Subject: AC servo motor for our carton lines

Dear colleagues,

We run carton-making lines in some forty plants and maintain them ourselves. Their feed rollers need an AC servo motor in the 190 mm square frame size. We expect to take 3,000 a year, for new lines and for replacement, and would like to pay about 550 euro each.

It must give 35 N m continuously at 2,000 r/min (the 7.5 kW class), 105 N m for short bursts, and run up to 2,500 r/min. Our drives supply 380 V, 16 A continuously and 48 A for a few seconds. They read a 5 V serial absolute encoder and a PTC thermistor input. The web is clamped at standstill, so the motor need not hold a load without power.

The mounting is IEC FF215: 180 j6 pilot, four M12 screws on a 215 mm circle, driven from the motor's side. The shaft end is 35 k6 x 80, horizontal, with a 10 x 8 x 70 key and an M8 thread. Our cables have size 28 plugs, four-pole for power and ten-pole for signals; their receptacles have 38 mm square flanges. Behind the mounting face we have 265 mm, and above the shaft's centre 160 mm with the receptacles capped. Two fitters lift the motor in, so keep it under 26 kg.

A toothed belt pulls with 1,500 N at the middle of the shaft end. Bearings should last 18,000 hours. The air reaches 40 C, is full of board dust, and the lines are hosed down: IP65. The motor sits on a steel plate of 550 x 550 x 30 mm.

Our workshops must be able to change bearings, shaft seal and encoder without soldering or touching the winding.

We understand that you have machining, press, winding and paint shops, and regular suppliers of castings, forgings, extrusions, mouldings, sheet metal, gears, springs and electronics.

Kind regards,
Head of maintenance engineering

# The design

**Torque inside a 190 mm square**

The frame fixes the width, so torque has to come from length and magnetic loading. A 7.5 kW four-pole induction motor normally needs the larger FF265 flange, and its rotor heats as well. A small fast motor with a gearbox would add play and another part to repair. I choose a direct permanent-magnet motor.

Within the frame I fit a 170 mm stator core with a 102 mm bore, 100 mm long. At the gap, 35 N m is a shear of 35 / (2π x 0.0505² x 0.1) = 22 kPa, which I think an enclosed motor can carry. A distributed winding would have long, crossing coil heads, and I have only 265 mm behind the face. Twelve tooth coils against ten poles keep the heads short and still give a winding factor of 0.933.

Each coil has 57 turns of 1.4 mm wire. Two neighbours lie in series and opposite pairs in parallel, so a phase has 114 turns. I estimate 2.1 mWb a pole with warm magnets. At 1,000 r/min the frequency is 83.3 Hz, and the line voltage is √3 x 4.44 x 83.3 x 114 x 0.933 x 0.0021 = 143 V. That makes 286 V at 2,000 r/min and 358 V at 2,500, under the 380 V supply but with little left for torque at the top. Cold magnets give about a tenth more, some 390 V. The torque constant is 3 x 82.6 / 104.7 = 2.37 N m/A. So 16 A gives 38 N m and 48 A gives 114 N m before saturation.

Each parallel path carries 8 A, or 5.2 A/mm². A hot coil has about 0.26 ohm, so the copper loses 12 x 8² x 0.26 = 200 W. With iron and friction I expect about 370 W.

**Getting the heat out without a fan**

A fan would add length and a part that clogs with board dust. The heat goes through the housing into its fins, and through the flange into the customer's plate. I estimate 100 C at the frame and 130 C in the winding; that needs a test. A frame that hot burns a hand, so where people can reach it the line needs a perforated guard, which must be in place during that test. Board dust would clog this too, so its holes must be hosed clear with the rest of the line.

The housing's section is constant, so it is a sawn length of 6063-T6 extrusion, bored and tapped. A cast housing would need a core, draft and more stock in the bore. Here the price aim decides. Holes and the lead slot aside, grooves up to 5 mm deep leave 6.1 mm of wall at the thinnest place around the core. Each corner has a channel of 16.5 mm radius, concentric with the M12 screw, so that a socket reaches it from behind.

The housing is heated to 150 C and shrunk onto the core with 0.25 mm of interference, 0.19 at the worst limits. With the frame at 110 C and the core about 8 K warmer, aluminium outgrows steel by about 0.16 mm, which leaves 0.03 at worst. The pressure is then 70,000 x 0.03/170 x 6.1/85 = 0.9 MPa. With friction of 0.12 it holds about 480 N m against 105. A 6 mm dowel only clocks the core.

**Core and rotor**

The core is 200 sheets of 0.5 mm M400-50A, bonded. One progressive die stamps the stator sheet and takes the rotor sheet from its middle, which saves steel and serves the price. Only six sheets at each end have holes for the insulators' pegs; the others keep a whole yoke.

The slots have die-cut PET liners and PPS-GF40 wedges. At 130 C plain PET is at its limit, so it must be faced with aramid paper, which isn't in the model yet. Twenty-four moulded PPS-GF40 insulators carry the wire round the tooth ends. Joining 24 wire ends by hand is slow and easy to get wrong, so a ring board of FR4 with four copper layers forms the links and the star point.

On the rotor, forty bought neodymium tiles are bonded in four rows and wound with a 0.3 mm glass band. The running gap is 0.9 mm. Two 6061-T6 rings give metal to remove in balancing.

**Belt pull, bearings and shaft**

The pull acts 70 mm ahead of the front bearing's middle, and the bearings are 146 mm apart. The front one carries 1,500 x 216/146 = 2,220 N and the rear one 720 N. With a share of the rotor's weight, a 6208 of about 30.7 kN rating lasts (30.7/2.25)³ = 2,540 million turns, or 21,000 hours at 2,000 r/min. The rear bearing is a 6206.

The front bearing locates the rotor. A steel retainer clamps its outer ring, and a shoulder and a circlip hold its inner ring. The rear bearing slides in its seat under a wave washer of 190 N, so the shaft can grow with heat. An O-ring in the seat stops the outer ring from creeping.

The shaft is 42CrMo4. At the circlip groove, 37.5 mm across, the belt bends it with 1,500 x 61 = 91,500 N mm, or 18 MPa. At 105 N m the key takes 6,000 N; on 3 x 60 mm of flank that is 33 MPa. The seal's track is 38 mm and the bearing's seat 40, so bearing and circlip pass over the track without scoring it.

Front flange and rear shield are gravity die cast in A356, because both have thick solid corners or rims. Turned from plate, most of the metal would become chips. Eight M8 screws hold each to the housing, with 15.5 mm or more of thread in aluminium. Their spigots have a transition fit, which keeps the rotor central in the gap.

**Two plugs and a wet line**

The power receptacle has solder cups 12 mm below its flange, and the housing's wall has no room for them. A die-cast A380 riser, 22.6 mm high, gives that room. The signal receptacle sits on the encoder cap, so power and signal leads share only the winding space. Both point upward.

Four 2.5 mm² leads drop through the riser and a silicone bush. Three go to the board, where a cable tie takes the pull off their joints; the earth lead goes to its own screw in the rear shield. Slack loops behind the board let the receptacle be soldered 50 mm above the riser.

A 38 x 62 x 7 FKM seal closes the shaft, O-rings the two housing joints, and flat gaskets the cap, riser and receptacles. Each receptacle's gasket is moulded in one with its tethered dust cap.

**Building it and opening it again**

The stator is stacked, wound, soldered to its board and varnished, then goes into the hot housing. Riser and power receptacle follow, then the rear shield. The magnets pull hard sideways, so the rotor enters from the front with the flange on two rods and its tail on a mandrel. Encoder and cap come after it.

The encoder is a bought unit held by three screws, and everything that connects to it is plugged in. With the motor off its machine and the key out of the shaft, the seal is changed from the front. For the bearings the encoder comes off first, then flange and rotor are drawn out forward; the winding stays where it is.

**Against the brief**

- 35 N m at 2,000 r/min: not shown. 38 by the constant is 8% over, on an estimated flux; the constant, and the temperature on the stated plate in 40 C air, are to be tested. On a smaller plate the motor must run below its rating, or the thermistors will trip the drive.
- 105 N m: open. 114 by the constant leaves 8% for saturation, which must be worked out at 48 A and tested.
- 2,500 r/min: missed with cold magnets unless the drives can weaken the field. The buyer must say whether they can, or the coils need fewer turns, which takes from the torque at 16 and 48 A. Torque there is reduced; to be tested.
- FF215 mounting: bolt circle and M12 screws met, though the holes are 13.5 mm against the standard's 14.5, so they leave less play. The pilot is made to ±0.014 mm, so its lower limit misses j6 by 0.003. The holes must be drilled to 14.5 mm and the pilot turned to +0.014/-0.011 mm, which asks a little more of the lathe.
- Shaft end and plugs: met, at 35.002 to 35.018 x 80 mm and 38 mm square flanges. But the shaft's shoulder stands 5 mm ahead of the mounting face, not flush as in IEC 60072; the buyer must agree or it must move back.
- 5 V serial encoder and PTC input: met in the wiring; both run to the ten-pin receptacle. The drives' protocol and 3.6 V battery supply must be asked for.
- Length behind the face: met, 238 mm of 265. Height above the shaft's centre: met, 143 mm of 160.
- Mass: met, 23 kg against 26.
- Holding without power: not asked for, so I leave out a brake and its length.
- Belt pull of 1,500 N: met in the shaft; the groove's notch raises 18 MPa to 72 at most, against some 300 in fatigue.
- Bearings: at 2,000 r/min, 21,000 hours of fatigue life meets 18,000. Running always at 2,500 under the full belt pull would give 17,000, but the brief sets 2,000 for continuous work and 2,500 only as the top speed. The 18,000 hours hold up to a mean speed of 2,540 million / (18,000 x 60) = 2,350 r/min; a line that averages more falls short. Grease life near 100 C is to be tested.
- IP65: to be tested.
- Repairs: met without soldering, but the rotor needs the guide rods and mandrel, and the encoder's zero offset must be stored again whenever it has been off.
- 550 euro: not costed; it must be, at 3,000 a year, before release. The extruded housing, the shared die, the cast ends and the board serve it.

I accept one weak spot. A burnt winding means a new stator and housing together, since the shrink fit is not meant to be undone. The NBR dust caps, whose gaskets seal the receptacles, run close to their temperature limit at full load, so they must change to silicone and belong in the endurance test. The tapped hole for a lifting eye is 62 mm off centre, so the motor would hang askew. It could swing onto a fitter's hand, so the hole must go: two fitters can carry 23 kg, and a hoist can take the motor in two webbing slings round the housing.

The model that follows doesn't show these changes yet. I won't release it until the lifting, the mounting face, the protection from burns and the other open points are settled.

design.py (build123d, millimetres) builds the pieces and their assembly, and ends with product, the parts list, where each made piece names the folder of its shop programs. Its other words: bodies: what moves as one, the first standing still; joins: how the copies of a body hold; joints: a tree, each at 0 in the pose drawn; cables: drawn only; order: each copy with the way it comes from, and how far; show: about six seconds of the product at work; stands: false if it is held, hung or bolted down; mounted: what a wall, door or bench holds; in_place: wound, tied or threaded where it sits; yearly: how many are made in a year; spec: the ratings, loads, sizes and flows of such a product; drives: what moves each axis; tolerances: datums, sizes and fits that matter, by piece. Part 1 of 2:

FILE: design.py
"""AC servo motor, 190 frame: 10 poles, 12 tooth coils, 35 N m at 2000 r/min, 380 V, 16 A.

A station is a distance along the shaft from the mounting face, rearward positive.
Pieces on the shaft's axis are built with Z rearward and Y up; riser, receptacles and dust caps with Z up.
"""
import functools
import math

from build123d import *


# ---- Front flange: bolt circle and 180 j6 pilot of IEC 60072 FF215, four holes for M12
FLANGE_W, FLANGE_CORNER_D, FLANGE_T, FLANGE_BLEND = 190, 250, 18, 3
PILOT_D, PILOT_H = 180, 4
MOUNT_PCD, MOUNT_HOLE = 215, 13.5
DISH_D, DISH_FLOOR = 166, 12
RIBS, RIB_TOP, RIB_W = 16, 2, 2.6
HUB_D, HUB_FRONT, HUB_NECK, HUB_ROOT_D = 67, -3, 1, 85
EYE_X, EYE_THREAD, EYE_DEPTH, EYE_SINK = -62, 8, 15, 9.5  # for a lifting eye, DIN 580 M8
WALL, DRAFT, STOCK = 4, 1.5, 1  # of the die castings
INNER_RIBS, INNER_RIB_W = 8, 3
SPIGOT_H, SPIGOT_ID, SPIGOT_PLAY = 4, 160, 0.02  # a transition fit, as close as H7/j6: the two spigots centre the rotor in the stator
ORING_ID, ORING_CORD, GROOVE_W, GROOVE_DEEP = 174, 2, 2.7, 1.5
LEAD_IN = 0.5

# ---- Sixteen M8 screws tie the shields to the housing, in pairs about each corner; 15 N m, with thread locker
TIE_PCD, TIE_SPREAD, TIE_THREAD, TIE_LENGTH = 196, 15, 8, 25
TIE_HOLE, TIE_CBORE, FRONT_CBORE_DEEP, REAR_CBORE_DEEP = 9, 14, 8.5, 10
TIE_TAP_DEPTH = 19

# ---- Housing
HOUSING_W, HOUSING_L, ARM_W, CHANNEL_R = 187, 150, 119, 16.5
FIN_PITCH, FIN_GAP, FIN_R = 6.9, 3.6, 0.7
FIN_DEPTHS = [2.5, 2.5, 3, 4, 5, 5, 5, 1.8, 1.5]  # of the grooves, from the middle of a face outward
SIDE_GROOVES = range(-7, 9)
TOP_GROOVES = [*range(-7, -3), *range(4, 9)]  # the underside is the same
CHANNEL_GROOVES, CHANNEL_GROOVE_DEEP = (81.5, 88.4), 1.5
FRONT_SEAT_D, REAR_SEAT_D, REAR_SEAT_DEEP = 168, 171, 5
SHRINK = 0.25  # of the housing, heated to 150 C, on the stator; 0.09 is left with the frame at 110 C, which holds 1500 N m
PIN_D, PIN_L, PIN_AT, PIN_PRESS = 6, 10, 140, 0.03  # dowel that guides the stator's notch into the hot housing; it carries no torque
LEAD_SLOT_L, LEAD_SLOT_W, LEAD_SLOT_AT = 28, 12, 149
BUSH_T, BUSH_GRIP, BUSH_HOLE, BUSH_X = 6, 0.8, 3, (-9, -3, 3, 9)  # rubber bush that the slot squeezes onto the power leads
HOUSING_END = FLANGE_T + HOUSING_L

# ---- Rear shield
SHIELD_W, SHIELD_ARM_W, SHIELD_T, SHIELD_EDGE_R = 189, 120, 19, 1.5
PLUG_D, PLUG_Y, PLUG_H, PLUG_T = 20, 67.5, 5, 1
PLUG_STOP = 2.5  # the step that the plug is driven onto
SEAT_D, SEAT_H, SEAT_PLAY, SHAFT_HOLE = 70, 3.5, 0.08, 23  # pilot of the cap and seat of the encoder
CAP_LAND_D, CAP_PAD_D = 74, 122  # the cap bears on the land, which sets its gasket's squeeze; the pad is faced flush
SENSOR_HOLE, SENSOR_Y, SENSOR_CBORE = 8, 45, 13
GROMMET_D, GROMMET_BORE, GROMMET_LIP, GROMMET_PANEL = 12, 5, 1.8, 1.5  # the thermistor's plug passes its bore
EARTH_AT, EARTH_BOSS = (42, 52), 5
SHIELD_END = HOUSING_END + SHIELD_T

# ---- Encoder cap
CAP_D, CAP_L, CAP_WALL, CAP_DRAFT = 73, 50, 3, 1
CAP_BASE_W, CAP_BASE_D, CAP_BASE_T, CAP_BLEND = 85, 97, 3.7, 0.8
CAP_PCD, CAP_HOLE = 86, 4.5
CAP_FINS, CAP_FIN_TIP, CAP_FIN_L, CAP_FIN_T = 8, 39, 44.5, 1.8
PEDESTAL_W, PEDESTAL_L, PEDESTAL_TOP, PEDESTAL_AT = 39.5, 40.5, 56.5, 20.6
PEDESTAL_BORE, PORT_W, PORT_TOP, PORT_R, PORT_TAPER = 30, 33.2, 47.5, 1.5, 0.8
GASKET_T, GASKET_SET = 1.5, 1.15  # as cut and as squeezed
CAP_GASKET_BORE = CAP_LAND_D + 0.6
CAP_AT = SHIELD_END + GASKET_SET

# ---- Riser, receptacles (size 28 flange: 38 square, four M3) and dust caps
RISER_AT, RISER_W, RISER_H, RISER_BORE = 147, 40, 22.6, 30
RISER_PIN_D = 5  # the cored screw holes at the foot
FOOT_W, FOOT_R, FOOT_T, FOOT_SET = 41.8, 3.5, 2, 1.6
RISER_SEAT_D, RISER_SEAT_DEEP, RISER_PLAY = 33.4, 0.5, 0.3  # bare seat that locates and earths the riser and sets its gasket's squeeze
SOCKET_W, SOCKET_T, SOCKET_HOLES, SOCKET_HOLE = 38, 2.8, 30.6, 3.4
SHELL_D, SHELL_H = 31, 19
BARREL_D, BARREL_L, CUP_L = 26, 7, 5
POWER_PINS = [(-4.5, 4.5), (-4.5, -4.5), (4.5, -4.5), (4.5, 4.5)]  # U, V, W, earth
SIGNAL_PINS = [(-7.5, 0), (-5, 5), (-5, -5), (-2.5, 0), (0, 5), (2.5, 0), (5, -5), (5, 5), (7.5, 0), (0, -5)]  # the last is spare
BOOT_T, BOOT_SET = 1.5, 1.2  # as moulded and as squeezed
LID_D, LID_T, SKIRT_D, SKIRT_H = 38, 2, 34.5, 14
LID_GROOVE_D, LID_GROOVE_W, LID_GROOVE_DEEP = 29, 1, 0.4
TAB_W, TAB_REACH, STRAP_W, STRAP_T, STRAP_REACH = 10, 27, 10, 1.2, 26.5
RISER_FOOT = HOUSING_W / 2 + FOOT_SET
RISER_TOP = RISER_FOOT + RISER_H
RISER_SEAT = HOUSING_W / 2 - RISER_SEAT_DEEP

# ---- Labels, left blank
PLATE_W, PLATE_L, PLATE_R, PLATE_AT, WARNING_D, FILM_T = 41, 58, 2, 48, 31, 0.2

# ---- Stator
SHEETS, SHEET_T, CORE_AT = 200, 0.5, 45
CORE_L = SHEETS * SHEET_T
CORE_END = CORE_AT + CORE_L
STATOR_D, STATOR_BORE, TEETH, TOOTH_W = 170, 102, 12, 15
TIP_UNDER, SLOT_FLOOR = 54.6, 74.3  # heights above the axis, on the tooth's flank
SLOT_MOUTH, TIP_SLOPE = 4, 23  # the mouth passes a winding needle of 3.2; the tips' undersides slope down to it
SLOT_R, SLOT_PEAK_R, PEG_HOLE, PEG_Y, END_SHEETS = 0.85, 12, 3, 79, 6
NOTCH_W, NOTCH_DEEP = PIN_D + 0.4, 2
LINER_T, LINER_CUFF, LINER_MOUTH = 0.25, 3, SLOT_MOUTH + 0.6  # its lips lie under the tooth tips, as far as the mouth
SADDLE_R, CHEEK_T, CHEEK_H, CHEEK_W = 2.5, 1.6, 15, 34
SADDLE_H, LINER_L = LINER_CUFF + SADDLE_R, CORE_L + 2 * LINER_CUFF
WEDGE_W, WEDGE_LAP, WEDGE_PLAY, BLADE_T, BLADE_TOP = 12.8, 2.8, 0.2, 1, 75.5
WIRE_D, WIRE_PITCH, FIRST_LANE = 1.4, 1.5, 56.7  # the pitch is the largest size over the enamel
TURNS = [12, 11, 12, 10, 8, 4]  # in each layer from the tooth outward, each nested in the one below: 57, which leave the needle a lane of 4.5
START_Y, TAIL = 53.2, 18  # where the first end leaves, and how far both ends stand behind the core
BOARD_D, BOARD_BORE, BOARD_T, END_HOLE, LEAD_HOLE = 166, 98, 1.6, 1.7, 2.4
LEAD_D, LEAD_BEND, LEAD_PAD_R, LEAD_PAD_ANGLES = 2.8, 8.5, 60, (135, 120, 105)  # U, V, W
CABLE_TIE_W, CABLE_TIE_T, CABLE_TIE_HOLE, CABLE_TIE_ANGLE = 2.5, 1, 3, 150  # it holds the three leads to the board, ahead of their solder joints
WINDOW_Y = 73  # floor of the notch in the board, through which the leads are fed to the housing's slot
BOARD_AT = CORE_END + CHEEK_H
BEAD_D, BEAD_L, BEAD_ANGLE, BEAD_TEETH = 2.5, 5.5, 50, (0, 10, 8)  # one bead each on a coil of U, W and V

# ---- Rotor
POLES, MAGNET_ROWS, MAGNET_T, MAGNET_ARC, GLUE = 10, 4, 3.95, 31, 0.05
ROTOR_D, ROTOR_BORE, NIB_W, NIB_H = 91.6, 46, 3.8, 1
STACK_HOLES, STACK_HOLE, STACK_PCD = 5, 8, 68
TAB_KEY_W, TAB_KEY_DEEP = 8, 3
BAND_T, RING_D, RING_T = 0.3, 98, 5
ROTOR_PRESS, RING_PRESS, BEARING_PRESS = 0.06, 0.09, 0.01
RING_BORE = ROTOR_BORE + ROTOR_PRESS - RING_PRESS

# ---- Bearings and seal
FRONT_BEARING, FRONT_BEARING_AT = (40, 80, 18), 16  # 6208: bore, outside, width
REAR_BEARING, REAR_BEARING_AT = (30, 62, 16), 163  # 6206
FRONT_GRIP, REAR_SLIDE = 0.015, 0.02  # seats M6 and G6
RING_PROUD = 0.25  # of the front outer ring over its boss, so that the retainer clamps the narrowest ring too (ISO 492: 0 / -0.12)
CREEP_CORD, CREEP_GROOVE_DEEP = 2, 1.7  # O-ring in the rear seat, which keeps the sliding ring from turning
WAVE_D, WAVE_ID, WAVE_T, WAVE_H, WAVE_FREE, WAVE_PRESS = 61.6, 52.3, 0.7, 2.8, 5.5, 0.3
SEAL_BORE, SEAL_D, SEAL_W, SEAL_BACK, SEAL_STOP_D = 38, 62, 7, 4.5, 55
TRACK_END = 9  # the seal's track is a step under the bearing's seat, so that bearing and circlip pass it freely
CLIP_T, CLIP_GROOVE_D, CLIP_GROOVE_W = 1.75, 37.5, 1.85  # DIN 471 40
RETAINER_T, RETAINER_ID, RETAINER_D, RETAINER_PCD, RETAINER_EAR, RETAINER_TAP_DEPTH = 2.5, 72, 89, 92, 11, 9
BEARING_END = FRONT_BEARING_AT + FRONT_BEARING[2]
HUB_END = BEARING_END - RING_PROUD

# ---- Encoder
ENCODER_D, ENCODER_AT, ENCODER_L, ENCODER_HUB_D = 46, 192, 22, 14
WING_PCD, WING_T, WING_W = 56, 0.3, 9
LEAF_D, LEAF_W, LEAF_PAD_W, LEAF_GAP, BODY_GAP = 43, 4, 8, 1, 2  # the leaf stands off the body, and the body off the shaft's shoulder
STUB_D, STUB_L, HUB_SCREW_AT = 9, 12, 210
ENCODER_BOARD_AT, PLUG_TOP = ENCODER_AT + ENCODER_L + 2, 23

# ---- Shaft: end 35 k6 x 80, tapped M8, with a DIN 6885 keyway
SHAFT_D, SHAFT_L, SHOULDER_AT, END_THREAD, END_DEPTH = 35, 80, -5, 8, 19
KEY_W, KEY_H, KEY_L, KEYWAY_DEEP = 10, 8, 70, 5
KEYWAY_W = KEY_W - 0.03  # P9
SHAFT_TIP = SHOULDER_AT - SHAFT_L
KEY_AT = SHOULDER_AT - SHAFT_L / 2
SHAFT_STEPS = [  # diameter, and the station at which it ends
    (SHAFT_D + BEARING_PRESS, SHOULDER_AT),
    (SEAL_BORE, TRACK_END),
    (FRONT_BEARING[0] + BEARING_PRESS, BEARING_END),
    (48, BEARING_END + 3),
    (54, CORE_AT - RING_T),
    (ROTOR_BORE + ROTOR_PRESS, CORE_END + RING_T + 1),
    (37, REAR_BEARING_AT),
    (REAR_BEARING[0] + BEARING_PRESS, REAR_BEARING_AT + REAR_BEARING[2] + 1),
    (20, ENCODER_AT),
    (STUB_D - 0.02, ENCODER_AT + STUB_L),
]
SLEEVE_WALL, SLEEVE_L, SLEEVE_FLARE_D, SLEEVE_FLARE_L, SLEEVE_HOLE, SLEEVE_DRAFT = 1, 79, 46.5, 6, 9.5, 0.6
SLEEVE_GRIP = 0.6  # by which the shaft stretches its closed end

TAP_DRILL = {3: 2.5, 4: 3.3, 8: 6.8}
PITCH = {3: 0.5, 4: 0.7, 8: 1.25}


def polar(radius, degrees):
    return radius * math.cos(math.radians(degrees)), radius * math.sin(math.radians(degrees))


def turned(x, y, degrees):
    c, s = polar(1, degrees)
    return x * c - y * s, x * s + y * c


def lean(depth, degrees=DRAFT):
    return depth * math.tan(math.radians(degrees))


def corners_of(pcd):
    return [polar(pcd / 2, 45 + 90 * k) for k in range(4)]


TIES = [polar(TIE_PCD / 2, 45 + 90 * k + side * TIE_SPREAD) for k in range(4) for side in (-1, 1)]
SOCKET_SCREWS = corners_of(SOCKET_HOLES * math.sqrt(2))
WING_SCREWS = [(WING_PCD / 2, 0), (-WING_PCD / 2, 0)]
TOOTH_ANGLES = [360 / TEETH * k for k in range(TEETH)]
HALF_PITCH = 180 / TEETH
LEAD_PADS = [polar(LEAD_PAD_R, a) for a in LEAD_PAD_ANGLES]
CABLE_TIE_HOLES = [polar(LEAD_PAD_R + side * (LEAD_D + CABLE_TIE_T / 2), CABLE_TIE_ANGLE) for side in (-1, 1)]
BUNDLE = [(x, BOARD_T + LEAD_D / 2 + z) for x, z in ((-LEAD_D / 2, 0), (LEAD_D / 2, 0), (0, polar(LEAD_D, 60)[1]))]  # U, V, W in the cable tie


def rounded_path(corners, closed=False):
    """A wire through (point, radius) corners, each rounded by its radius."""
    stops = []
    for k, (point, radius) in enumerate(corners):
        if not radius:
            stops.append((point,))
            continue
        back, on = ((corners[j % len(corners)][0] - point).normalized() for j in (k - 1, k + 1))
        half = math.acos(back.dot(on)) / 2
        reach = radius / math.tan(half)
        stops.append((point + back * reach, point + (back + on).normalized() * (radius / math.sin(half) - radius), point + on * reach))
    edges = []
    for k, stop in enumerate(stops):
        if len(stop) == 3:
            edges.append(Edge.make_three_point_arc(*stop))
        if closed or k + 1 < len(stops):
            ahead = stops[(k + 1) % len(stops)][0]
            if (ahead - stop[-1]).length > 1e-6:
                edges.append(Edge.make_line(stop[-1], ahead))
    return Wire(edges)


def outline(corners, plane=Plane.XY):
    """A face from corners (x, y) or (x, y, radius)."""
    return Face(rounded_path([(plane.from_local_coords((c[0], c[1], 0)), c[2] if len(c) > 2 else 0) for c in corners], closed=True))


def half_section(corners):
    """A face from corners (r, z) or (r, z, radius), to be revolved about Z."""
    return outline(corners, Plane.XZ)


def mirrored(half):
    """The whole outline from its right half."""
    return half + [(-c[0], *c[1:]) for c in reversed(half) if c[0]]


def bore_section(diameter, start, end):
    """Half section of a bore that is entered at start, with its lead-in."""
    way, r = math.copysign(1, end - start), diameter / 2
    return half_section([(0, start - way), (r + LEAD_IN, start - way), (r + LEAD_IN, start), (r, start + way * LEAD_IN), (r, end), (0, end)])


def hole(place, diameter, depth, tapped=False):
    """A blind hole down the -Z of a plane; a tapped one has its tap drill's run-out and point below the thread."""
    r = diameter / 2
    floor = [(0, -depth)]
    if tapped:
        core, deep = TAP_DRILL[diameter] / 2, depth + 1.6 * PITCH[diameter]
        floor = [(core, -depth), (core, -deep), (0, -deep - 0.6 * core)]
    return place.location * Solid.revolve(half_section([(0, 1), (r, 1), (r, -depth), *floor]), 360, Axis.Z)


def facing(x, y, z, way):
    return Plane((x, y, z), z_dir=way)


def rib_section(width, top, floor):
    """A cast rib across its length, which lies along X: round on top, drafted, and blended into its floor."""
    way = math.copysign(1, floor - top)
    root = width / 2 + lean(abs(floor - top), 2)
    half = [(width / 2, top, 0.4 * width), (root, floor, 1), (root + 1.2, floor), (root + 1.2, floor + way)]
    return outline(mirrored(half), Plane.YZ)


def boss_section(diameter, top, floor):
    """Half section of a cast boss."""
    way = math.copysign(1, floor - top)
    root = diameter / 2 + lean(abs(floor - top), 2)
    return half_section([(0, top), (diameter / 2, top), (root, floor, 1), (root + 1.2, floor), (root + 1.2, floor + way), (0, floor + way)])


def oring_groove(plane):
    middle = (ORING_ID + ORING_CORD) / 2
    return plane * Face(Wire.make_circle(middle + GROOVE_W / 2), [Wire.make_circle(middle - GROOVE_W / 2)])


def clipped_square(width, diameter, plane, blend=0):
    """A square whose corners lie on a circle."""
    reach, edges = math.sqrt(diameter**2 - width**2) / 2, []
    for a in range(0, 360, 90):
        edges.append(Edge.make_line(turned(width / 2, -reach, a), turned(width / 2, reach, a)))
        edges.append(Edge.make_three_point_arc(turned(width / 2, reach, a), polar(diameter / 2, a + 45), turned(reach, width / 2, a)))
    face = Face(Wire(edges))
    return plane * (face.fillet_2d(blend, face.vertices()) if blend else face)


# ======== Front flange ========
FLANGE_WEB = DISH_FLOOR + WALL
FLANGE_PARTING = FLANGE_T + STOCK
FLANGE_BORE_PARTING = SEAL_BACK + 1.5


@functools.cache
def front_flange_casting():
    """As it leaves the die, with stock on every face that fits."""
    seat, pilot, spigot, taper = FRONT_BEARING[1] / 2, PILOT_D / 2 + STOCK, FRONT_SEAT_D / 2 + STOCK, 2 * lean(FLANGE_T + 2 * STOCK, 1)
    seal, stop = SEAL_D / 2 - STOCK, SEAL_STOP_D / 2 - STOCK
    with BuildPart() as casting:
        loft([clipped_square(FLANGE_W - taper, FLANGE_CORNER_D - taper, Plane.XY.offset(-STOCK), FLANGE_BLEND),
              clipped_square(FLANGE_W, FLANGE_CORNER_D, Plane.XY.offset(FLANGE_PARTING), FLANGE_BLEND)], ruled=True)
        Cylinder(pilot - 2, 3 * FLANGE_T, mode=Mode.SUBTRACT)
        revolve(half_section([
            (pilot + 0.2, -STOCK), (pilot, -PILOT_H), (DISH_D / 2, -PILOT_H, 0.5), (DISH_D / 2 - lean(DISH_FLOOR + PILOT_H, 2.5), DISH_FLOOR, 1.5),  # pilot ring and dish
            (HUB_ROOT_D / 2, DISH_FLOOR, 2), (HUB_D / 2 + 0.2, HUB_NECK, 2), (HUB_D / 2, HUB_FRONT, 0.8),  # conical hub
            (seal, HUB_FRONT), (seal - 0.4, SEAL_BACK - STOCK, 0.8), (stop, SEAL_BACK - STOCK), (stop - 0.2, FLANGE_BORE_PARTING),
            (stop, SEAL_BACK + 2.5), (seat - 4.7, FRONT_BEARING_AT - 3, 2), (seat - 4.5, FRONT_BEARING_AT + STOCK),
            (seat - STOCK - 0.8, FRONT_BEARING_AT + STOCK, 0.8), (seat - STOCK, HUB_END + STOCK), (seat + 5, HUB_END + STOCK), (seat + 5.6, FLANGE_WEB, 2),  # bearing boss
            (SPIGOT_ID / 2 - 0.4, FLANGE_WEB, 1.5), (SPIGOT_ID / 2, FLANGE_T + SPIGOT_H, 0.5), (spigot - 0.1, FLANGE_T + SPIGOT_H), (spigot + 0.1, FLANGE_PARTING), (pilot + 0.2, FLANGE_PARTING)]), Axis.Z)
        rib = Pos(HUB_D / 2 + 0.5, 0) * Solid.extrude(rib_section(RIB_W, RIB_TOP, DISH_FLOOR), ((DISH_D - HUB_D) / 2, 0, 0))
        with PolarLocations(0, RIBS, start_angle=180 / RIBS):
            add(rib - Solid.make_cylinder(seat - 3, FLANGE_T, Plane.XY.offset(DISH_FLOOR - 4)))
        with PolarLocations(seat + 3, INNER_RIBS):
            add(Solid.extrude(rib_section(INNER_RIB_W, FLANGE_T + SPIGOT_H - 0.6, FLANGE_WEB), (SPIGOT_ID / 2 - seat - 2, 0, 0)))
        with Locations(*corners_of(RETAINER_PCD)):
            add(Solid.revolve(boss_section(8, HUB_END + STOCK, FLANGE_WEB), 360, Axis.Z))
        with Locations(*corners_of(MOUNT_PCD)):
            add(Solid.make_cone(MOUNT_HOLE / 2 - STOCK, MOUNT_HOLE / 2 - STOCK - 0.8, FLANGE_T + 2 * STOCK, Plane.XY.offset(-STOCK)), mode=Mode.SUBTRACT)
        with Locations(*TIES):
            add(cored_counterbore(-STOCK, FRONT_CBORE_DEEP - STOCK), mode=Mode.SUBTRACT)
    return casting.part


def cored_counterbore(mouth, floor):
    head = TIE_CBORE / 2 - STOCK
    return Solid.revolve(half_section([(0, mouth), (head, mouth), (head - 0.5, floor, 1.5), (0, floor)]), 360, Axis.Z)


def spigot_cut(diameter, face, way):
    """What the lathe takes off a joint face and its spigot."""
    r, tip = (diameter - SPIGOT_PLAY) / 2, face + way * SPIGOT_H
    return half_section([(r, face), (FLANGE_CORNER_D, face), (FLANGE_CORNER_D, tip + way), (r - LEAD_IN - 1, tip + way), (r, tip - way * LEAD_IN)])


def make_front_flange():
    casting, pilot = front_flange_casting(), PILOT_D / 2
    with BuildPart() as flange:
        add(casting)
        revolve(half_section([(pilot, 0), (FLANGE_CORNER_D, 0), (FLANGE_CORNER_D, -PILOT_H - 1), (pilot - LEAD_IN - 1, -PILOT_H - 1), (pilot, LEAD_IN - PILOT_H)]), Axis.Z, mode=Mode.SUBTRACT)
        revolve(spigot_cut(FRONT_SEAT_D, FLANGE_T, 1), Axis.Z, mode=Mode.SUBTRACT)
        add(Solid.make_cylinder(RETAINER_PCD, 2, Plane.XY.offset(HUB_END)), mode=Mode.SUBTRACT)
        revolve(bore_section(FRONT_BEARING[1] - FRONT_GRIP, HUB_END, FRONT_BEARING_AT), Axis.Z, mode=Mode.SUBTRACT)
        revolve(bore_section(SEAL_D, HUB_FRONT, SEAL_BACK), Axis.Z, mode=Mode.SUBTRACT)
        Cylinder(SEAL_STOP_D / 2, 2 * FLANGE_T, mode=Mode.SUBTRACT)
        extrude(oring_groove(Plane.XY.offset(FLANGE_T)), GROOVE_DEEP, dir=(0, 0, -1), mode=Mode.SUBTRACT)
        with Locations(Plane(origin=(0, 0, 0), z_dir=(0, 0, -1), x_dir=(1, 0, 0))):
            with Locations(*corners_of(MOUNT_PCD)):
                Hole(MOUNT_HOLE / 2, 2 * FLANGE_T)
            with Locations(*TIES):
                CounterBoreHole(TIE_HOLE / 2, TIE_CBORE / 2, FRONT_CBORE_DEEP, 2 * FLANGE_T)
        add([hole(facing(x, y, HUB_END, (0, 0, 1)), 4, RETAINER_TAP_DEPTH, tapped=True) for x, y in corners_of(RETAINER_PCD)], mode=Mode.SUBTRACT)
        eye = facing(EYE_X, FLANGE_W / 2, FLANGE_T / 2, (0, 1, 0))
        add(hole(eye, EYE_THREAD, EYE_DEPTH, tapped=True), mode=Mode.SUBTRACT)
        add(Solid.make_cone(0, EYE_SINK / 2, EYE_SINK / 2, eye.offset(-EYE_SINK / 2)), mode=Mode.SUBTRACT)
    return flange.part


# ======== Housing ========
def housing_outline():
    """Corners of the extruded section, anticlockwise."""
    face, arm, half, corners = HOUSING_W / 2, ARM_W / 2, FIN_GAP / 2, []
    for quarter, grooves in enumerate((SIDE_GROOVES, TOP_GROOVES) * 2):
        side = [(face, -arm, FIN_R)]
        for k in grooves:
            y, floor = k * FIN_PITCH, face - FIN_DEPTHS[abs(k)]
            side += [(face, y - half, FIN_R), (floor, y - half, FIN_R), (floor, y + half, FIN_R), (face, y + half, FIN_R)]
        wall, floor = [], arm - CHANNEL_GROOVE_DEEP
        for x in reversed(CHANNEL_GROOVES):
            wall += [(x + half, arm, FIN_R), (x + half, floor, FIN_R), (x - half, floor, FIN_R), (x - half, arm, FIN_R)]
        side += [(face, arm, FIN_R), *wall, (arm, arm, CHANNEL_R), *[(y, x, r) for x, y, r in reversed(wall)]]
        corners += [(*turned(x, y, 90 * quarter), r) for x, y, r in side]
    return corners


RISER_TAP_DEPTH = 6.5


def make_housing():
    front, stator, rear = FRONT_SEAT_D / 2, (STATOR_D - SHRINK) / 2, REAR_SEAT_D / 2
    shoulder, step = CORE_AT - FLANGE_T, HOUSING_L - REAR_SEAT_DEEP
    with BuildPart() as housing:
        extrude(outline(housing_outline()), HOUSING_L, dir=(0, 0, 1))
        revolve(half_section([(0, 0), (front + LEAD_IN, 0), (front, LEAD_IN), (front, shoulder), (stator, shoulder), (stator, step - 1), (rear, step),
                              (rear, HOUSING_L - LEAD_IN), (rear + LEAD_IN, HOUSING_L), (0, HOUSING_L)]), Axis.Z, mode=Mode.SUBTRACT)
        add([hole(facing(x, y, z, (0, 0, way)), TIE_THREAD, TIE_TAP_DEPTH, tapped=True) for x, y in TIES for z, way in ((0, -1), (HOUSING_L, 1))], mode=Mode.SUBTRACT)
        with BuildSketch(Plane.XZ.offset(-HOUSING_W / 2)):
            with Locations((0, LEAD_SLOT_AT - FLANGE_T)):
                SlotOverall(LEAD_SLOT_L, LEAD_SLOT_W)
        extrude(amount=15, mode=Mode.SUBTRACT)
        add([hole(facing(x, HOUSING_W / 2, RISER_AT - FLANGE_T + z, (0, 1, 0)), 3, RISER_TAP_DEPTH, tapped=True) for x, z in SOCKET_SCREWS], mode=Mode.SUBTRACT)
        add(hole(facing(0, HOUSING_W / 2, RISER_AT - FLANGE_T, (0, 1, 0)), RISER_SEAT_D, RISER_SEAT_DEEP), mode=Mode.SUBTRACT)
        add(hole(facing(0, -HOUSING_W / 2, PIN_AT - FLANGE_T, (0, -1, 0)), PIN_D - PIN_PRESS, PIN_L), mode=Mode.SUBTRACT)
    return housing.part


# ======== Rear shield ========
SHIELD_WEB = SHIELD_T - WALL
REAR_HUB_FRONT = REAR_BEARING_AT - HOUSING_END - 1
WAVE_SEAT = REAR_BEARING_AT - HOUSING_END + REAR_BEARING[2] + WAVE_H
CREEP_AT = REAR_BEARING_AT + REAR_BEARING[2] / 2
SEAT_TOP = SHIELD_T + SEAT_H
CAP_TAP_DEPTH, WING_TAP_DEPTH, EARTH_TAP_DEPTH = 7.5, 5.2, 8


def shield_outline(inset, plane):
    face, arm = SHIELD_W / 2 - inset, SHIELD_ARM_W / 2 - inset
    quarter = [(face, -arm, 2.5 - inset), (face, arm, 2.5 - inset), (arm, arm, CHANNEL_R - 0.5 + inset)]
    return outline([(*turned(x, y, a), r) for a in range(0, 360, 90) for x, y, r in quarter], plane)


@functools.cache
def rear_shield_casting():
    """As it leaves the die, with stock on every face that fits."""
    seat, spigot, room, pad = REAR_BEARING[1] / 2, REAR_SEAT_D / 2 + STOCK, SPIGOT_ID / 2 + 2.5, SEAT_D / 2 + STOCK
    land, land_top = CAP_LAND_D / 2 + STOCK, SHIELD_T + GASKET_SET + STOCK
    with BuildPart() as casting:
        loft([shield_outline(0, Plane.XY.offset(-STOCK)), shield_outline(lean(SHIELD_T + STOCK), Plane.XY.offset(SHIELD_T))], ruled=True)
        fillet(casting.faces().sort_by(Axis.Z)[-1].edges(), SHIELD_EDGE_R)
        Cylinder(spigot - 1, 3 * SHIELD_T, mode=Mode.SUBTRACT)
        revolve(half_section([
            (spigot + 0.1, -STOCK), (spigot - 0.1, -SPIGOT_H), (room, -SPIGOT_H, 0.5), (room - 0.8, SHIELD_WEB, 2),  # spigot and winding room
            (seat + 5.7, SHIELD_WEB, 2), (seat + 5, REAR_HUB_FRONT - STOCK), (seat - STOCK, REAR_HUB_FRONT - STOCK), (seat - STOCK - 0.8, WAVE_SEAT - STOCK, 0.8),  # bearing boss
            (WAVE_ID / 2 - 1, WAVE_SEAT - STOCK), (WAVE_ID / 2 - 1.4, SEAT_TOP - WALL, 1.5), (SHAFT_HOLE / 2 - STOCK, SEAT_TOP - WALL), (SHAFT_HOLE / 2 - STOCK - 0.4, SEAT_TOP + STOCK),
            (pad, SEAT_TOP + STOCK), (pad + 0.1, land_top), (land, land_top), (land + 0.1, SHIELD_T + STOCK),
            (CAP_PAD_D / 2, SHIELD_T + STOCK), (CAP_PAD_D / 2 + 0.5, SHIELD_T), (spigot + 0.1, SHIELD_T)]), Axis.Z)
        with PolarLocations(seat + 3, INNER_RIBS, start_angle=180 / INNER_RIBS):
            add(Solid.extrude(rib_section(INNER_RIB_W, SHIELD_WEB - 9, SHIELD_WEB), (room - seat - 2, 0, 0)))
        with Locations(*corners_of(CAP_PCD)):
            add(Solid.revolve(boss_section(9, SHIELD_WEB - 7.5, SHIELD_WEB), 360, Axis.Z))
        with Locations(EARTH_AT):
            add(Solid.revolve(boss_section(9, EARTH_BOSS - STOCK, SHIELD_WEB), 360, Axis.Z))
        with Locations((0, PLUG_Y)):
            add(Solid.revolve(boss_section(PLUG_D + 4, SHIELD_T - PLUG_H - PLUG_STOP, SHIELD_WEB), 360, Axis.Z))
            add(Solid.revolve(half_section([(0, SHIELD_T + STOCK), (PLUG_D / 2 - STOCK, SHIELD_T + STOCK), (PLUG_D / 2 - STOCK - 0.3, SHIELD_T - PLUG_H + STOCK), (PLUG_D / 2 - 2, SHIELD_T - PLUG_H + STOCK),
                                            (PLUG_D / 2 - 2.3, SHIELD_T - PLUG_H - PLUG_STOP), (0, SHIELD_T - PLUG_H - PLUG_STOP)]), 360, Axis.Z), mode=Mode.SUBTRACT)
        with Locations(*TIES):
            add(cored_counterbore(SHIELD_T, SHIELD_T - REAR_CBORE_DEEP + STOCK), mode=Mode.SUBTRACT)
    return casting.part


def cap_seat():
    """Corners (r, z) of the cap's pilot, its land and the gasket's face."""
    pilot, land = (SEAT_D - SEAT_PLAY) / 2, SHIELD_T + GASKET_SET
    return [(pilot - LEAD_IN, SEAT_TOP), (pilot, SEAT_TOP - LEAD_IN), (pilot, land), (CAP_LAND_D / 2, land), (CAP_LAND_D / 2, SHIELD_T), (CAP_PAD_D / 2 + 2, SHIELD_T)]


def make_rear_shield():
    casting = rear_shield_casting()
    with BuildPart() as shield:
        add(casting)
        revolve(spigot_cut(REAR_SEAT_D, 0, -1), Axis.Z, mode=Mode.SUBTRACT)
        add(Solid.make_cylinder(REAR_BEARING[1], 2, Plane.XY.offset(REAR_HUB_FRONT - 2)), mode=Mode.SUBTRACT)
        revolve(bore_section(REAR_BEARING[1] + REAR_SLIDE, REAR_HUB_FRONT, WAVE_SEAT), Axis.Z, mode=Mode.SUBTRACT)
        with Locations((0, 0, CREEP_AT - HOUSING_END)):
            Cylinder(REAR_BEARING[1] / 2 + CREEP_GROOVE_DEEP, GROOVE_W, mode=Mode.SUBTRACT)
        revolve(half_section([(0, SEAT_TOP), *cap_seat(), (CAP_PAD_D / 2 + 2, SEAT_TOP + 2), (0, SEAT_TOP + 2)]), Axis.Z, mode=Mode.SUBTRACT)
        Cylinder(SHAFT_HOLE / 2, 3 * SHIELD_T, mode=Mode.SUBTRACT)
        extrude(oring_groove(Plane.XY), GROOVE_DEEP, dir=(0, 0, 1), mode=Mode.SUBTRACT)
        with Locations((0, 0, SHIELD_T)):
            with Locations(*TIES):
                CounterBoreHole(TIE_HOLE / 2, TIE_CBORE / 2, REAR_CBORE_DEEP, 2 * SHIELD_T)
            with Locations((0, PLUG_Y)):
                Hole(PLUG_D / 2, PLUG_H)
            with Locations((0, SENSOR_Y)):
                CounterBoreHole(SENSOR_HOLE / 2, SENSOR_CBORE / 2, WALL - GROMMET_PANEL, 2 * WALL)
        add([hole(facing(x, y, SHIELD_T, (0, 0, 1)), 4, CAP_TAP_DEPTH, tapped=True) for x, y in corners_of(CAP_PCD)], mode=Mode.SUBTRACT)
        add([hole(facing(x, y, SEAT_TOP, (0, 0, 1)), 3, WING_TAP_DEPTH, tapped=True) for x, y in WING_SCREWS], mode=Mode.SUBTRACT)
        add(Solid.make_cylinder(6, 1, Plane((*EARTH_AT, EARTH_BOSS - 1))), mode=Mode.SUBTRACT)  # bare spot face for the earth lug
        add(hole(facing(*EARTH_AT, EARTH_BOSS, (0, 0, -1)), 4, EARTH_TAP_DEPTH, tapped=True), mode=Mode.SUBTRACT)
    return shield.part


# ======== Encoder cap ========
CAP_STOCK, CAP_PILOT_DEEP, PEDESTAL_TAP_DEPTH = 0.4, 3, 5.5


def cap_room():
    """The inside of the cup and of the pedestal."""
    mouth = SEAT_D / 2 - CAP_STOCK
    with BuildPart() as room:
        revolve(half_section([(0, -CAP_STOCK), (mouth, -CAP_STOCK), (mouth - lean(CAP_L - CAP_WALL), CAP_L - CAP_WALL, 1.5), (0, CAP_L - CAP_WALL)]), Axis.Z)
        loft([outline(mirrored([(PORT_W / 2 - inset, 20), (PORT_W / 2 - inset, PORT_TOP + PORT_TAPER - inset, PORT_R)]), Plane.XY.offset(z)) for z, inset in ((-CAP_STOCK, 0), (PEDESTAL_L - CAP_WALL, PORT_TAPER))], ruled=True)
    return room.part


def pedestal_room():
    """The way from the cup up to the receptacle."""
    return Solid.make_cone(PEDESTAL_BORE / 2, PEDESTAL_BORE / 2 - 0.5, PEDESTAL_TOP + 3 - PORT_TOP, facing(0, PEDESTAL_TOP + 2, PEDESTAL_AT, (0, -1, 0)))


def cap_fin(y):
    sections = []
    for z, thick, tip in ((1, CAP_FIN_T + 1.1, CAP_FIN_TIP + 0.8), (CAP_FIN_L, CAP_FIN_T, CAP_FIN_TIP)):
        sections.append(outline([(20, y - thick / 2), (tip, y - thick / 2, 0.7), (tip, y + thick / 2, 0.7), (20, y + thick / 2)], Plane.XY.offset(z)))
    return Solid.make_loft([s.outer_wire() for s in sections], ruled=True)


def cap_base():
    taper = 2 * lean(CAP_BASE_T + CAP_STOCK, 2.5)
    with BuildPart() as base:
        loft([clipped_square(CAP_BASE_W, CAP_BASE_D, Plane.XY.offset(-CAP_STOCK)), clipped_square(CAP_BASE_W - taper, CAP_BASE_D - taper, Plane.XY.offset(CAP_BASE_T))], ruled=True)
        fillet(base.faces().sort_by(Axis.Z)[-1].edges(), CAP_BLEND)
    return base.part


def cap_pedestal():
    with BuildPart() as pedestal:
        loft([outline(mirrored([(PEDESTAL_W / 2 + grow, 20), (PEDESTAL_W / 2 + grow, PEDESTAL_TOP + 0.2 + grow)]), Plane.XY.offset(z))
              for z, grow in ((-CAP_STOCK, lean(PEDESTAL_L, CAP_DRAFT)), (PEDESTAL_L, 0))], ruled=True)
        fillet(pedestal.faces().sort_by(Axis.Z)[-1].edges().filter_by(Axis.Y), CAP_BLEND)
    return pedestal.part


@functools.cache
def encoder_cap_casting():
    """As it leaves the die, with stock on the base, the pilot bore and the pedestal's top."""
    room, base, pedestal = cap_room(), cap_base(), cap_pedestal()
    places = [(k - (CAP_FINS - 1) / 2) * FIN_PITCH for k in range(CAP_FINS)]
    with BuildPart() as casting:
        revolve(half_section([(0, 0), (CAP_D / 2 + lean(CAP_L, CAP_DRAFT), 0), (CAP_D / 2, CAP_L, 1.5), (0, CAP_L)]), Axis.Z)
        add(base)
        add(pedestal)
        add([Rot(Z=a) * cap_fin(y) for a in (0, 180, 270) for y in places] + [Rot(Z=90) * cap_fin(y) for y in (places[0], places[-1])])
        add(room, mode=Mode.SUBTRACT)
        add(pedestal_room(), mode=Mode.SUBTRACT)
    return casting.part


def make_encoder_cap():
    casting = encoder_cap_casting()
    with BuildPart() as cap:
        add(casting)
        split(bisect_by=Plane.XY)
        split(bisect_by=facing(0, PEDESTAL_TOP, 0, (0, -1, 0)))
        revolve(bore_section(SEAT_D, 0, CAP_PILOT_DEEP), Axis.Z, mode=Mode.SUBTRACT)
        with Locations(*corners_of(CAP_PCD)):
            Hole(CAP_HOLE / 2, 2 * CAP_BASE_T)
        add([hole(facing(x, PEDESTAL_TOP, PEDESTAL_AT + z, (0, 1, 0)), 3, PEDESTAL_TAP_DEPTH, tapped=True) for x, z in SOCKET_SCREWS], mode=Mode.SUBTRACT)
    return cap.part


def make_cap_gasket():
    with BuildPart() as gasket:
        with BuildSketch():
            add(clipped_square(CAP_BASE_W, CAP_BASE_D, Plane.XY))
            add(outline(mirrored([(PEDESTAL_W / 2, 30), (PEDESTAL_W / 2, PEDESTAL_TOP, 1)])))
            Circle(CAP_GASKET_BORE / 2, mode=Mode.SUBTRACT)
            add(outline(mirrored([(PORT_W / 2, 20), (PORT_W / 2, PORT_TOP, PORT_R)])), mode=Mode.SUBTRACT)
            with Locations(*corners_of(CAP_PCD)):
                Circle(CAP_HOLE / 2, mode=Mode.SUBTRACT)
        extrude(amount=GASKET_T)
    return gasket.part


# ======== Riser, receptacles and their rubber ========
RISER_RING_R, RISER_RING_H = (RISER_SEAT_D - RISER_PLAY) / 2, RISER_FOOT - RISER_SEAT
RISER_RING = [(RISER_RING_R - 0.3, -RISER_RING_H), (RISER_RING_R, 0.3 - RISER_RING_H), (RISER_RING_R, 0), (0.75 * RISER_W, 0)]


@functools.cache
def riser_casting():
    """As it leaves the die, with stock on both faces."""
    with BuildPart() as casting:
        with BuildSketch(Plane.XY.offset(-CAP_STOCK)):
            RectangleRounded(RISER_W, RISER_W, 2.5)
        extrude(amount=RISER_H + 2 * CAP_STOCK, taper=DRAFT)
        add(Solid.make_cone(RISER_RING_R + CAP_STOCK, RISER_RING_R + CAP_STOCK + 0.1, RISER_RING_H, Plane.XY.offset(-RISER_RING_H - CAP_STOCK)))
        add(Solid.make_cone(RISER_BORE / 2, RISER_BORE / 2 + 1, RISER_RING_H + RISER_H + 2 * CAP_STOCK, Plane.XY.offset(-RISER_RING_H - CAP_STOCK)), mode=Mode.SUBTRACT)
        with Locations(*SOCKET_SCREWS):
            add(Solid.make_cone(RISER_PIN_D / 2, SOCKET_HOLE / 2, RISER_H + 2 * CAP_STOCK, Plane.XY.offset(-CAP_STOCK)), mode=Mode.SUBTRACT)
    return casting.part


def make_riser():
    casting = riser_casting()
    with BuildPart() as riser:
        add(casting)
        revolve(half_section([(0, -RISER_RING_H), *RISER_RING, (RISER_RING[-1][0], -RISER_RING_H - 1), (0, -RISER_RING_H - 1)]), Axis.Z, mode=Mode.SUBTRACT)
        split(bisect_by=Plane.XY.offset(RISER_H), keep=Keep.BOTTOM)
    return riser.part


def make_riser_gasket():
    with BuildPart() as gasket:
        with BuildSketch():
            RectangleRounded(FOOT_W, FOOT_W, FOOT_R)
            Circle(RISER_SEAT_D / 2, mode=Mode.SUBTRACT)
            with Locations(*SOCKET_SCREWS):
                Circle(SOCKET_HOLE / 2, mode=Mode.SUBTRACT)
        extrude(amount=FOOT_T)
    return gasket.part


def make_lead_bush():
    with BuildPart() as bush:
        with BuildSketch():
            SlotOverall(LEAD_SLOT_L + BUSH_GRIP, LEAD_SLOT_W + BUSH_GRIP)
            with Locations(*[(x, 0) for x in BUSH_X]):
                Circle(BUSH_HOLE / 2, mode=Mode.SUBTRACT)
        extrude(amount=BUSH_T)
    return bush.part


def receptacle(pins, pin_d):
    """The flange's underside lies on z = 0; pins stand in the shell, solder cups hang below the barrel."""
    with BuildPart() as socket:
        with BuildSketch():
            RectangleRounded(SOCKET_W, SOCKET_W, 2.5)
            with Locations(*SOCKET_SCREWS):
                Circle(SOCKET_HOLE / 2, mode=Mode.SUBTRACT)
        extrude(amount=SOCKET_T)
        top, mouth = SOCKET_T + SHELL_H, SHELL_D / 2 - 2.5
        revolve(half_section([(0, -BARREL_L), (BARREL_D / 2, -BARREL_L), (BARREL_D / 2, 1), (SHELL_D / 2, 1), (SHELL_D / 2, top - 0.8), (SHELL_D / 2 - 0.8, top),
                              (mouth, top), (mouth, SOCKET_T + 4), (0, SOCKET_T + 4)]), Axis.Z)
        with Locations((0, mouth, SOCKET_T)):  # the key of the plug
            Box(2.5, 3, SHELL_H - 2, align=(Align.CENTER, Align.CENTER, Align.MIN))
        with BuildSketch(Plane.XY.offset(-BARREL_L - CUP_L)):
            with Locations(*pins):
                Circle(pin_d / 2)
        extrude(amount=BARREL_L + CUP_L + top - 4)
    return socket.part


def make_power_receptacle():
    return receptacle(POWER_PINS, 3.6)


def make_signal_receptacle():
    return receptacle(SIGNAL_PINS, 1.5)


LID_UNDER = BOOT_SET + SOCKET_T + SHELL_H
SKIRT_BORE = SHELL_D - 0.8  # stretched over the shell


def make_dust_cap():
    """Lid, tether and the receptacle's gasket in one moulding; the gasket's underside lies on z = 0."""
    top, rim, groove = LID_UNDER + LID_T, SOCKET_W / 2, LID_GROOVE_D / 2
    with BuildPart() as cap:
        with BuildSketch():
            RectangleRounded(SOCKET_W, SOCKET_W, 2.5)
            Circle(SHELL_D / 2, mode=Mode.SUBTRACT)
            with Locations(*SOCKET_SCREWS):
                Circle(SOCKET_HOLE / 2, mode=Mode.SUBTRACT)
        extrude(amount=BOOT_T)
        revolve(half_section([(0, LID_UNDER), (SKIRT_BORE / 2, LID_UNDER), (SKIRT_BORE / 2, LID_UNDER - SKIRT_H), (SKIRT_D / 2, LID_UNDER - SKIRT_H), (SKIRT_D / 2, LID_UNDER),
                              (LID_D / 2, LID_UNDER), (LID_D / 2, top), (groove + LID_GROOVE_W / 2, top), (groove + LID_GROOVE_W / 4, top - LID_GROOVE_DEEP),
                              (groove - LID_GROOVE_W / 4, top - LID_GROOVE_DEEP), (groove - LID_GROOVE_W / 2, top), (0, top)]), Axis.Z)
        with BuildSketch(Plane.XY.offset(top)):
            with Locations((TAB_W / 2 - TAB_REACH, 0)):
                Circle(TAB_W / 2)
                Rectangle(TAB_W / 2, TAB_W, align=(Align.MIN, Align.CENTER))
        extrude(amount=-BOOT_T)
        outer = [(rim - 2, 0), (STRAP_REACH, 0, 7), (STRAP_REACH, top, 9), (rim - 2, top)]
        inner = [(rim - 2, top - STRAP_T), (STRAP_REACH - STRAP_T, top - STRAP_T, 9 - STRAP_T), (STRAP_REACH - STRAP_T, STRAP_T, 7 - STRAP_T), (rim - 2, STRAP_T)]
        extrude(outline(outer + inner, Plane.XZ), STRAP_W / 2, both=True)
    return cap.part


def make_rating_plate():
    with BuildPart() as plate:
        with BuildSketch():
            RectangleRounded(PLATE_W, PLATE_L, PLATE_R)
        extrude(amount=FILM_T)
    return plate.part


def make_warning_label():
    with BuildPart() as label:
        with BuildSketch():
            Circle(WARNING_D / 2)
        extrude(amount=FILM_T)
    return label.part

# ======== Stator: a tooth stands on +Y; slot shapes are drawn about +Y and turned by half a pitch ========
def beside_tooth(across, height):
    """A point by the flank of a tooth, as seen from the middle of the slot."""
    return turned(-across, height, -HALF_PITCH)


TIP_ROOT = beside_tooth(TOOTH_W / 2, TIP_UNDER)
TIP_BEND = 90 - HALF_PITCH - TIP_SLOPE


def under_tip(x, inset=0):
    """A point under a tooth's tip, x from the middle of the slot and inset from the steel."""
    return x, TIP_ROOT[1] - lean(TIP_ROOT[0] - x, TIP_SLOPE) + inset / math.cos(math.radians(TIP_SLOPE))


def slot_wall(inset=0):
    """Corners of half a slot, inset from the steel: root of the tip, floor of the flank, peak."""
    return [(*beside_tooth(TOOTH_W / 2 + inset, TIP_UNDER + lean(inset, TIP_BEND / 2)), SLOT_R - inset), (*beside_tooth(TOOTH_W / 2 + inset, SLOT_FLOOR - inset), SLOT_R - inset),
            (0, (SLOT_FLOOR - inset) / math.cos(math.radians(HALF_PITCH)), SLOT_PEAK_R - inset)]


def slot_outline():
    return mirrored([(SLOT_MOUTH / 2, STATOR_BORE / 2 - 1), (*under_tip(SLOT_MOUTH / 2), 0.3), *slot_wall()])


def notch_outline():
    return mirrored([(NOTCH_W / 2, -STATOR_D / 2 - 0.6), (NOTCH_W / 2, NOTCH_DEEP - STATOR_D / 2, 0.3)])


def make_stator_lamination():
    with BuildPart() as sheet:
        with BuildSketch():
            Circle(STATOR_D / 2)
            Circle(STATOR_BORE / 2, mode=Mode.SUBTRACT)
            with PolarLocations(0, TEETH, start_angle=HALF_PITCH):
                add(outline(slot_outline()), mode=Mode.SUBTRACT)
            add(outline(notch_outline()), mode=Mode.SUBTRACT)
        extrude(amount=SHEET_T)
    return sheet.part


def make_end_lamination():
    """Only the outer sheets take the insulators' pegs; the rest of the yoke stays whole for the flux."""
    plain = make_stator_lamination()
    with BuildPart() as sheet:
        add(plain)
        with PolarLocations(PEG_Y, TEETH):
            Hole(PEG_HOLE / 2, 2 * SHEET_T)
    return sheet.part


def make_slot_liner():
    """It covers floor, flanks and the undersides of both tips, and stands out of the core at both ends."""
    outside, inside = (mirrored([under_tip(LINER_MOUTH / 2 - inset * math.sin(math.radians(TIP_SLOPE)), inset), *slot_wall(inset)]) for inset in (0, LINER_T))
    with BuildPart() as liner:
        extrude(outline(outside + inside[::-1]), LINER_L, dir=(0, 0, 1))
    return liner.part


def wedge_outline():
    """A strip that slides in on the liner's lips, clear of the first turns, and a blade that parts the coils."""
    coil = lambda at: (at, (FIRST_LANE - WIRE_PITCH / 2 - WEDGE_PLAY) / math.cos(math.radians(HALF_PITCH)) - lean(at, HALF_PITCH))
    return mirrored([under_tip(WEDGE_W / 2 - WEDGE_LAP, LINER_T), under_tip(WEDGE_W / 2, LINER_T), (*coil(WEDGE_W / 2), 0.3), (*coil(BLADE_T / 2), 0.5), (BLADE_T / 2, BLADE_TOP, 0.4)])


def make_slot_wedge():
    with BuildPart() as wedge:
        extrude(outline(wedge_outline()), LINER_L, dir=(0, 0, 1))
    return wedge.part


def make_tooth_insulator():
    """It lies on the core's end face, z = 0, with its peg in the core."""
    inner, half = FIRST_LANE - WIRE_PITCH / 2 - 0.05, TOOTH_W / 2 - 0.05
    with BuildPart() as insulator:
        saddle = outline(mirrored([(half, 0), (half - 0.1, SADDLE_H, SADDLE_R - 0.2)]), Plane.XZ.offset(0.5 - inner))
        extrude(saddle, SLOT_FLOOR - inner + 1, dir=(0, 1, 0))
        with BuildSketch():
            with Locations((0, inner - CHEEK_T / 2)):
                RectangleRounded(TOOTH_W - 0.2, CHEEK_T, 0.4)
            with Locations((0, SLOT_FLOOR + CHEEK_T / 2)):
                RectangleRounded(CHEEK_W, CHEEK_T, 0.4)
        extrude(amount=CHEEK_H, taper=0.6)
        with BuildSketch():
            with Locations((0, PEG_Y)):
                Circle(PEG_HOLE)
                Rectangle(2 * PEG_HOLE, PEG_Y - SLOT_FLOOR - 1, align=(Align.CENTER, Align.MAX))
        extrude(amount=CHEEK_T)
        with BuildSketch():
            with Locations((0, PEG_Y)):
                Circle(PEG_HOLE / 2 - 0.05)
        extrude(amount=-2.5, taper=2)
        with BuildSketch():
            with Locations((0, (inner + SLOT_FLOOR) / 2)):
                RectangleRounded(TOOTH_W - 2.5 * CHEEK_T, SLOT_FLOOR - inner - 1, 1)
        extrude(amount=SADDLE_H - CHEEK_T, taper=10, mode=Mode.SUBTRACT)
    return insulator.part


FLANK = TOOTH_W / 2 + LINER_T + WIRE_PITCH / 2
LAYER_PITCH = WIRE_PITCH * math.sin(math.radians(60))
LAST_LANE = FIRST_LANE + (TURNS[0] - 1) * WIRE_PITCH
LAYERS = [[(FLANK + k * LAYER_PITCH, LAST_LANE - (n + k % 2 / 2) * WIRE_PITCH) for n in reversed(range(turns))] for k, turns in enumerate(TURNS)]  # the middle of each turn
COIL_START, COIL_FINISH = (FLANK, START_Y), (-LAYERS[-1][0][0], LAYERS[-1][0][1])


def coil_section():
    """The bundle beside the tooth's flank, stepped layer by layer."""
    half = WIRE_PITCH / 2
    on_turn = lambda turn, degrees: tuple(a + b for a, b in zip(turn, polar(half, degrees)))
    corners = [on_turn(LAYERS[0][0], 180), on_turn(LAYERS[0][0], 270)]
    for k, layer in enumerate(LAYERS):
        covered = min((later[0][1] for later in LAYERS[k + 1:]), default=SLOT_FLOOR)
        bare = [turn for turn in layer if turn[1] < covered - half / 2]
        corners += [on_turn(bare[0], -30), on_turn(bare[-1], 30)] if bare else []
    return corners + [on_turn(LAYERS[-2][-1], 90), on_turn(LAYERS[0][-1], 90), on_turn(LAYERS[0][-1], 180)]


def make_coil():
    """z = 0 is the core's front face; both ends stand rearward, for the connection board."""
    flank, jog, cuff = TOOTH_W / 2 + LINER_T, FIRST_LANE - START_Y, CORE_L + LINER_CUFF + 0.3
    turn = [(flank, CORE_L / 2, 0), (flank, CORE_L + SADDLE_H, SADDLE_R), (-flank, CORE_L + SADDLE_H, SADDLE_R), (-flank, -SADDLE_H, SADDLE_R), (flank, -SADDLE_H, SADDLE_R)]
    start = [((*COIL_START, CORE_L + TAIL), 0), ((*COIL_START, cuff + jog), 2), ((FLANK, FIRST_LANE, cuff), 0)]
    with BuildPart() as coil:
        sweep(outline(coil_section(), Plane.XY.offset(CORE_L / 2)), rounded_path([(Vector(x, 0, z), r) for x, z, r in turn], closed=True))
        sweep(Face(Wire.make_circle(WIRE_D / 2, Plane(start[0][0]))), rounded_path([(Vector(*point), r) for point, r in start]))
        with Locations((*COIL_FINISH, CORE_L)):
            Cylinder(WIRE_D / 2, TAIL, align=(Align.CENTER, Align.CENTER, Align.MIN))
    return coil.part


def board_notch():
    return mirrored([(LEAD_SLOT_L / 2, BOARD_D), (LEAD_SLOT_L / 2, WINDOW_Y, 2.5)])


def make_connection_board():
    with BuildPart() as board:
        with BuildSketch():
            Circle(BOARD_D / 2)
            Circle(BOARD_BORE / 2, mode=Mode.SUBTRACT)
            add(outline(board_notch()), mode=Mode.SUBTRACT)
            with Locations(*[turned(*end, a) for a in TOOTH_ANGLES for end in (COIL_START, COIL_FINISH)]):
                Circle(END_HOLE / 2, mode=Mode.SUBTRACT)
            with Locations(*LEAD_PADS):
                Circle(LEAD_HOLE / 2, mode=Mode.SUBTRACT)
            with Locations(*CABLE_TIE_HOLES):
                Circle(CABLE_TIE_HOLE / 2, mode=Mode.SUBTRACT)
        extrude(amount=BOARD_T)
    return board.part


def make_thermistor():
    with BuildPart() as bead:
        Cylinder(BEAD_D / 2, BEAD_L, align=(Align.CENTER, Align.CENTER, Align.MIN))
        fillet(bead.edges().sort_by(Axis.Z)[-1], 1)
    return bead.part


# ======== Rotor ========
MAGNET_L = CORE_L / MAGNET_ROWS
MAGNET_OUT = ROTOR_D / 2 + GLUE + MAGNET_T


def shaft_profile():
    """Corners (r, z) from the output end to the encoder's end, each step with its lead-in; z is the station."""
    groove = FRONT_BEARING_AT - CLIP_GROOVE_W
    corners, start = [], SHAFT_TIP
    for k, (d, end) in enumerate(SHAFT_STEPS):
        r = d / 2
        rises = k == 0 or d > SHAFT_STEPS[k - 1][0]
        falls = k == len(SHAFT_STEPS) - 1 or d > SHAFT_STEPS[k + 1][0]
        along, across = {0: (1, 1), 1: (1.5, 0.4), 2: (1.5, 0.4)}.get(k, (LEAD_IN, LEAD_IN))  # seal and bearing climb flat cones
        corners += [(r - across, start), (r, start + along)] if rises else [(r, start)]
        if start < groove < end:
            corners += [(r, groove), (CLIP_GROOVE_D / 2, groove), (CLIP_GROOVE_D / 2, FRONT_BEARING_AT), (r, FRONT_BEARING_AT)]
        corners += [(r, end - LEAD_IN), (r - LEAD_IN, end)] if falls else [(r, end)]
        start = end
    return corners


STUB_TAP_DEPTH = 9
TAB_KEYWAY_END = SHAFT_STEPS[5][1] + 1


def make_shaft():
    profile = shaft_profile()
    with BuildPart() as shaft:
        revolve(half_section([(0, SHAFT_TIP), *profile, (0, profile[-1][1])]), Axis.Z)
        with BuildSketch(Plane.XZ.offset(KEYWAY_DEEP - SHAFT_D / 2)):
            with Locations((0, KEY_AT)):
                SlotOverall(KEY_L, KEYWAY_W, rotation=90)
        extrude(amount=-2 * KEYWAY_DEEP, mode=Mode.SUBTRACT)
        with BuildSketch(Plane.XZ.offset(TAB_KEY_DEEP - ROTOR_BORE / 2)):  # for the tabs of the rotor's sheets
            with Locations((0, (CORE_AT + TAB_KEYWAY_END) / 2)):
                SlotCenterToCenter(TAB_KEYWAY_END - CORE_AT, TAB_KEY_W, rotation=90)
        extrude(amount=-2 * TAB_KEY_DEEP, mode=Mode.SUBTRACT)
        add(hole(facing(0, 0, SHAFT_TIP, (0, 0, -1)), END_THREAD, END_DEPTH, tapped=True), mode=Mode.SUBTRACT)
        add(hole(facing(0, 0, profile[-1][1], (0, 0, 1)), 4, STUB_TAP_DEPTH, tapped=True), mode=Mode.SUBTRACT)
    return shaft.part


def nib_outline():
    return mirrored([(NIB_W / 2, ROTOR_D / 2 - 1), (NIB_W / 2, ROTOR_D / 2 + NIB_H, 0.3)])


def tab_outline():
    return mirrored([(TAB_KEY_W / 2 - 0.03, ROTOR_BORE / 2 + 1), (TAB_KEY_W / 2 - 0.03, ROTOR_BORE / 2 - TAB_KEY_DEEP + 0.3, 0.4)])


def make_rotor_lamination():
    with BuildPart() as sheet:
        with BuildSketch():
            Circle(ROTOR_D / 2)
            with PolarLocations(0, POLES):
                add(outline(nib_outline()))
            Circle(ROTOR_BORE / 2, mode=Mode.SUBTRACT)
            add(outline(tab_outline()))
            with PolarLocations(STACK_PCD / 2, STACK_HOLES, start_angle=90):
                Circle(STACK_HOLE / 2, mode=Mode.SUBTRACT)
        extrude(amount=SHEET_T)
    return sheet.part


def make_magnet():
    with BuildPart() as magnet:
        with BuildSketch(Plane.XZ.rotated((0, 0, -MAGNET_ARC / 2))):
            with Locations((MAGNET_OUT, GLUE)):
                Rectangle(MAGNET_T, MAGNET_L - 2 * GLUE, align=(Align.MAX, Align.MIN))
        revolve(axis=Axis.Z, revolution_arc=MAGNET_ARC)
    return magnet.part


def make_rotor_band():
    with BuildPart() as band:
        with BuildSketch():
            Circle(MAGNET_OUT + BAND_T)
            Circle(MAGNET_OUT, mode=Mode.SUBTRACT)
        extrude(amount=CORE_L)
    return band.part


def make_balance_ring():
    with BuildPart() as ring:
        with BuildSketch():
            Circle(RING_D / 2)
            Circle(RING_BORE / 2, mode=Mode.SUBTRACT)
        extrude(amount=RING_T)
        chamfer(ring.edges().filter_by(GeomType.CIRCLE), LEAD_IN)
    return ring.part
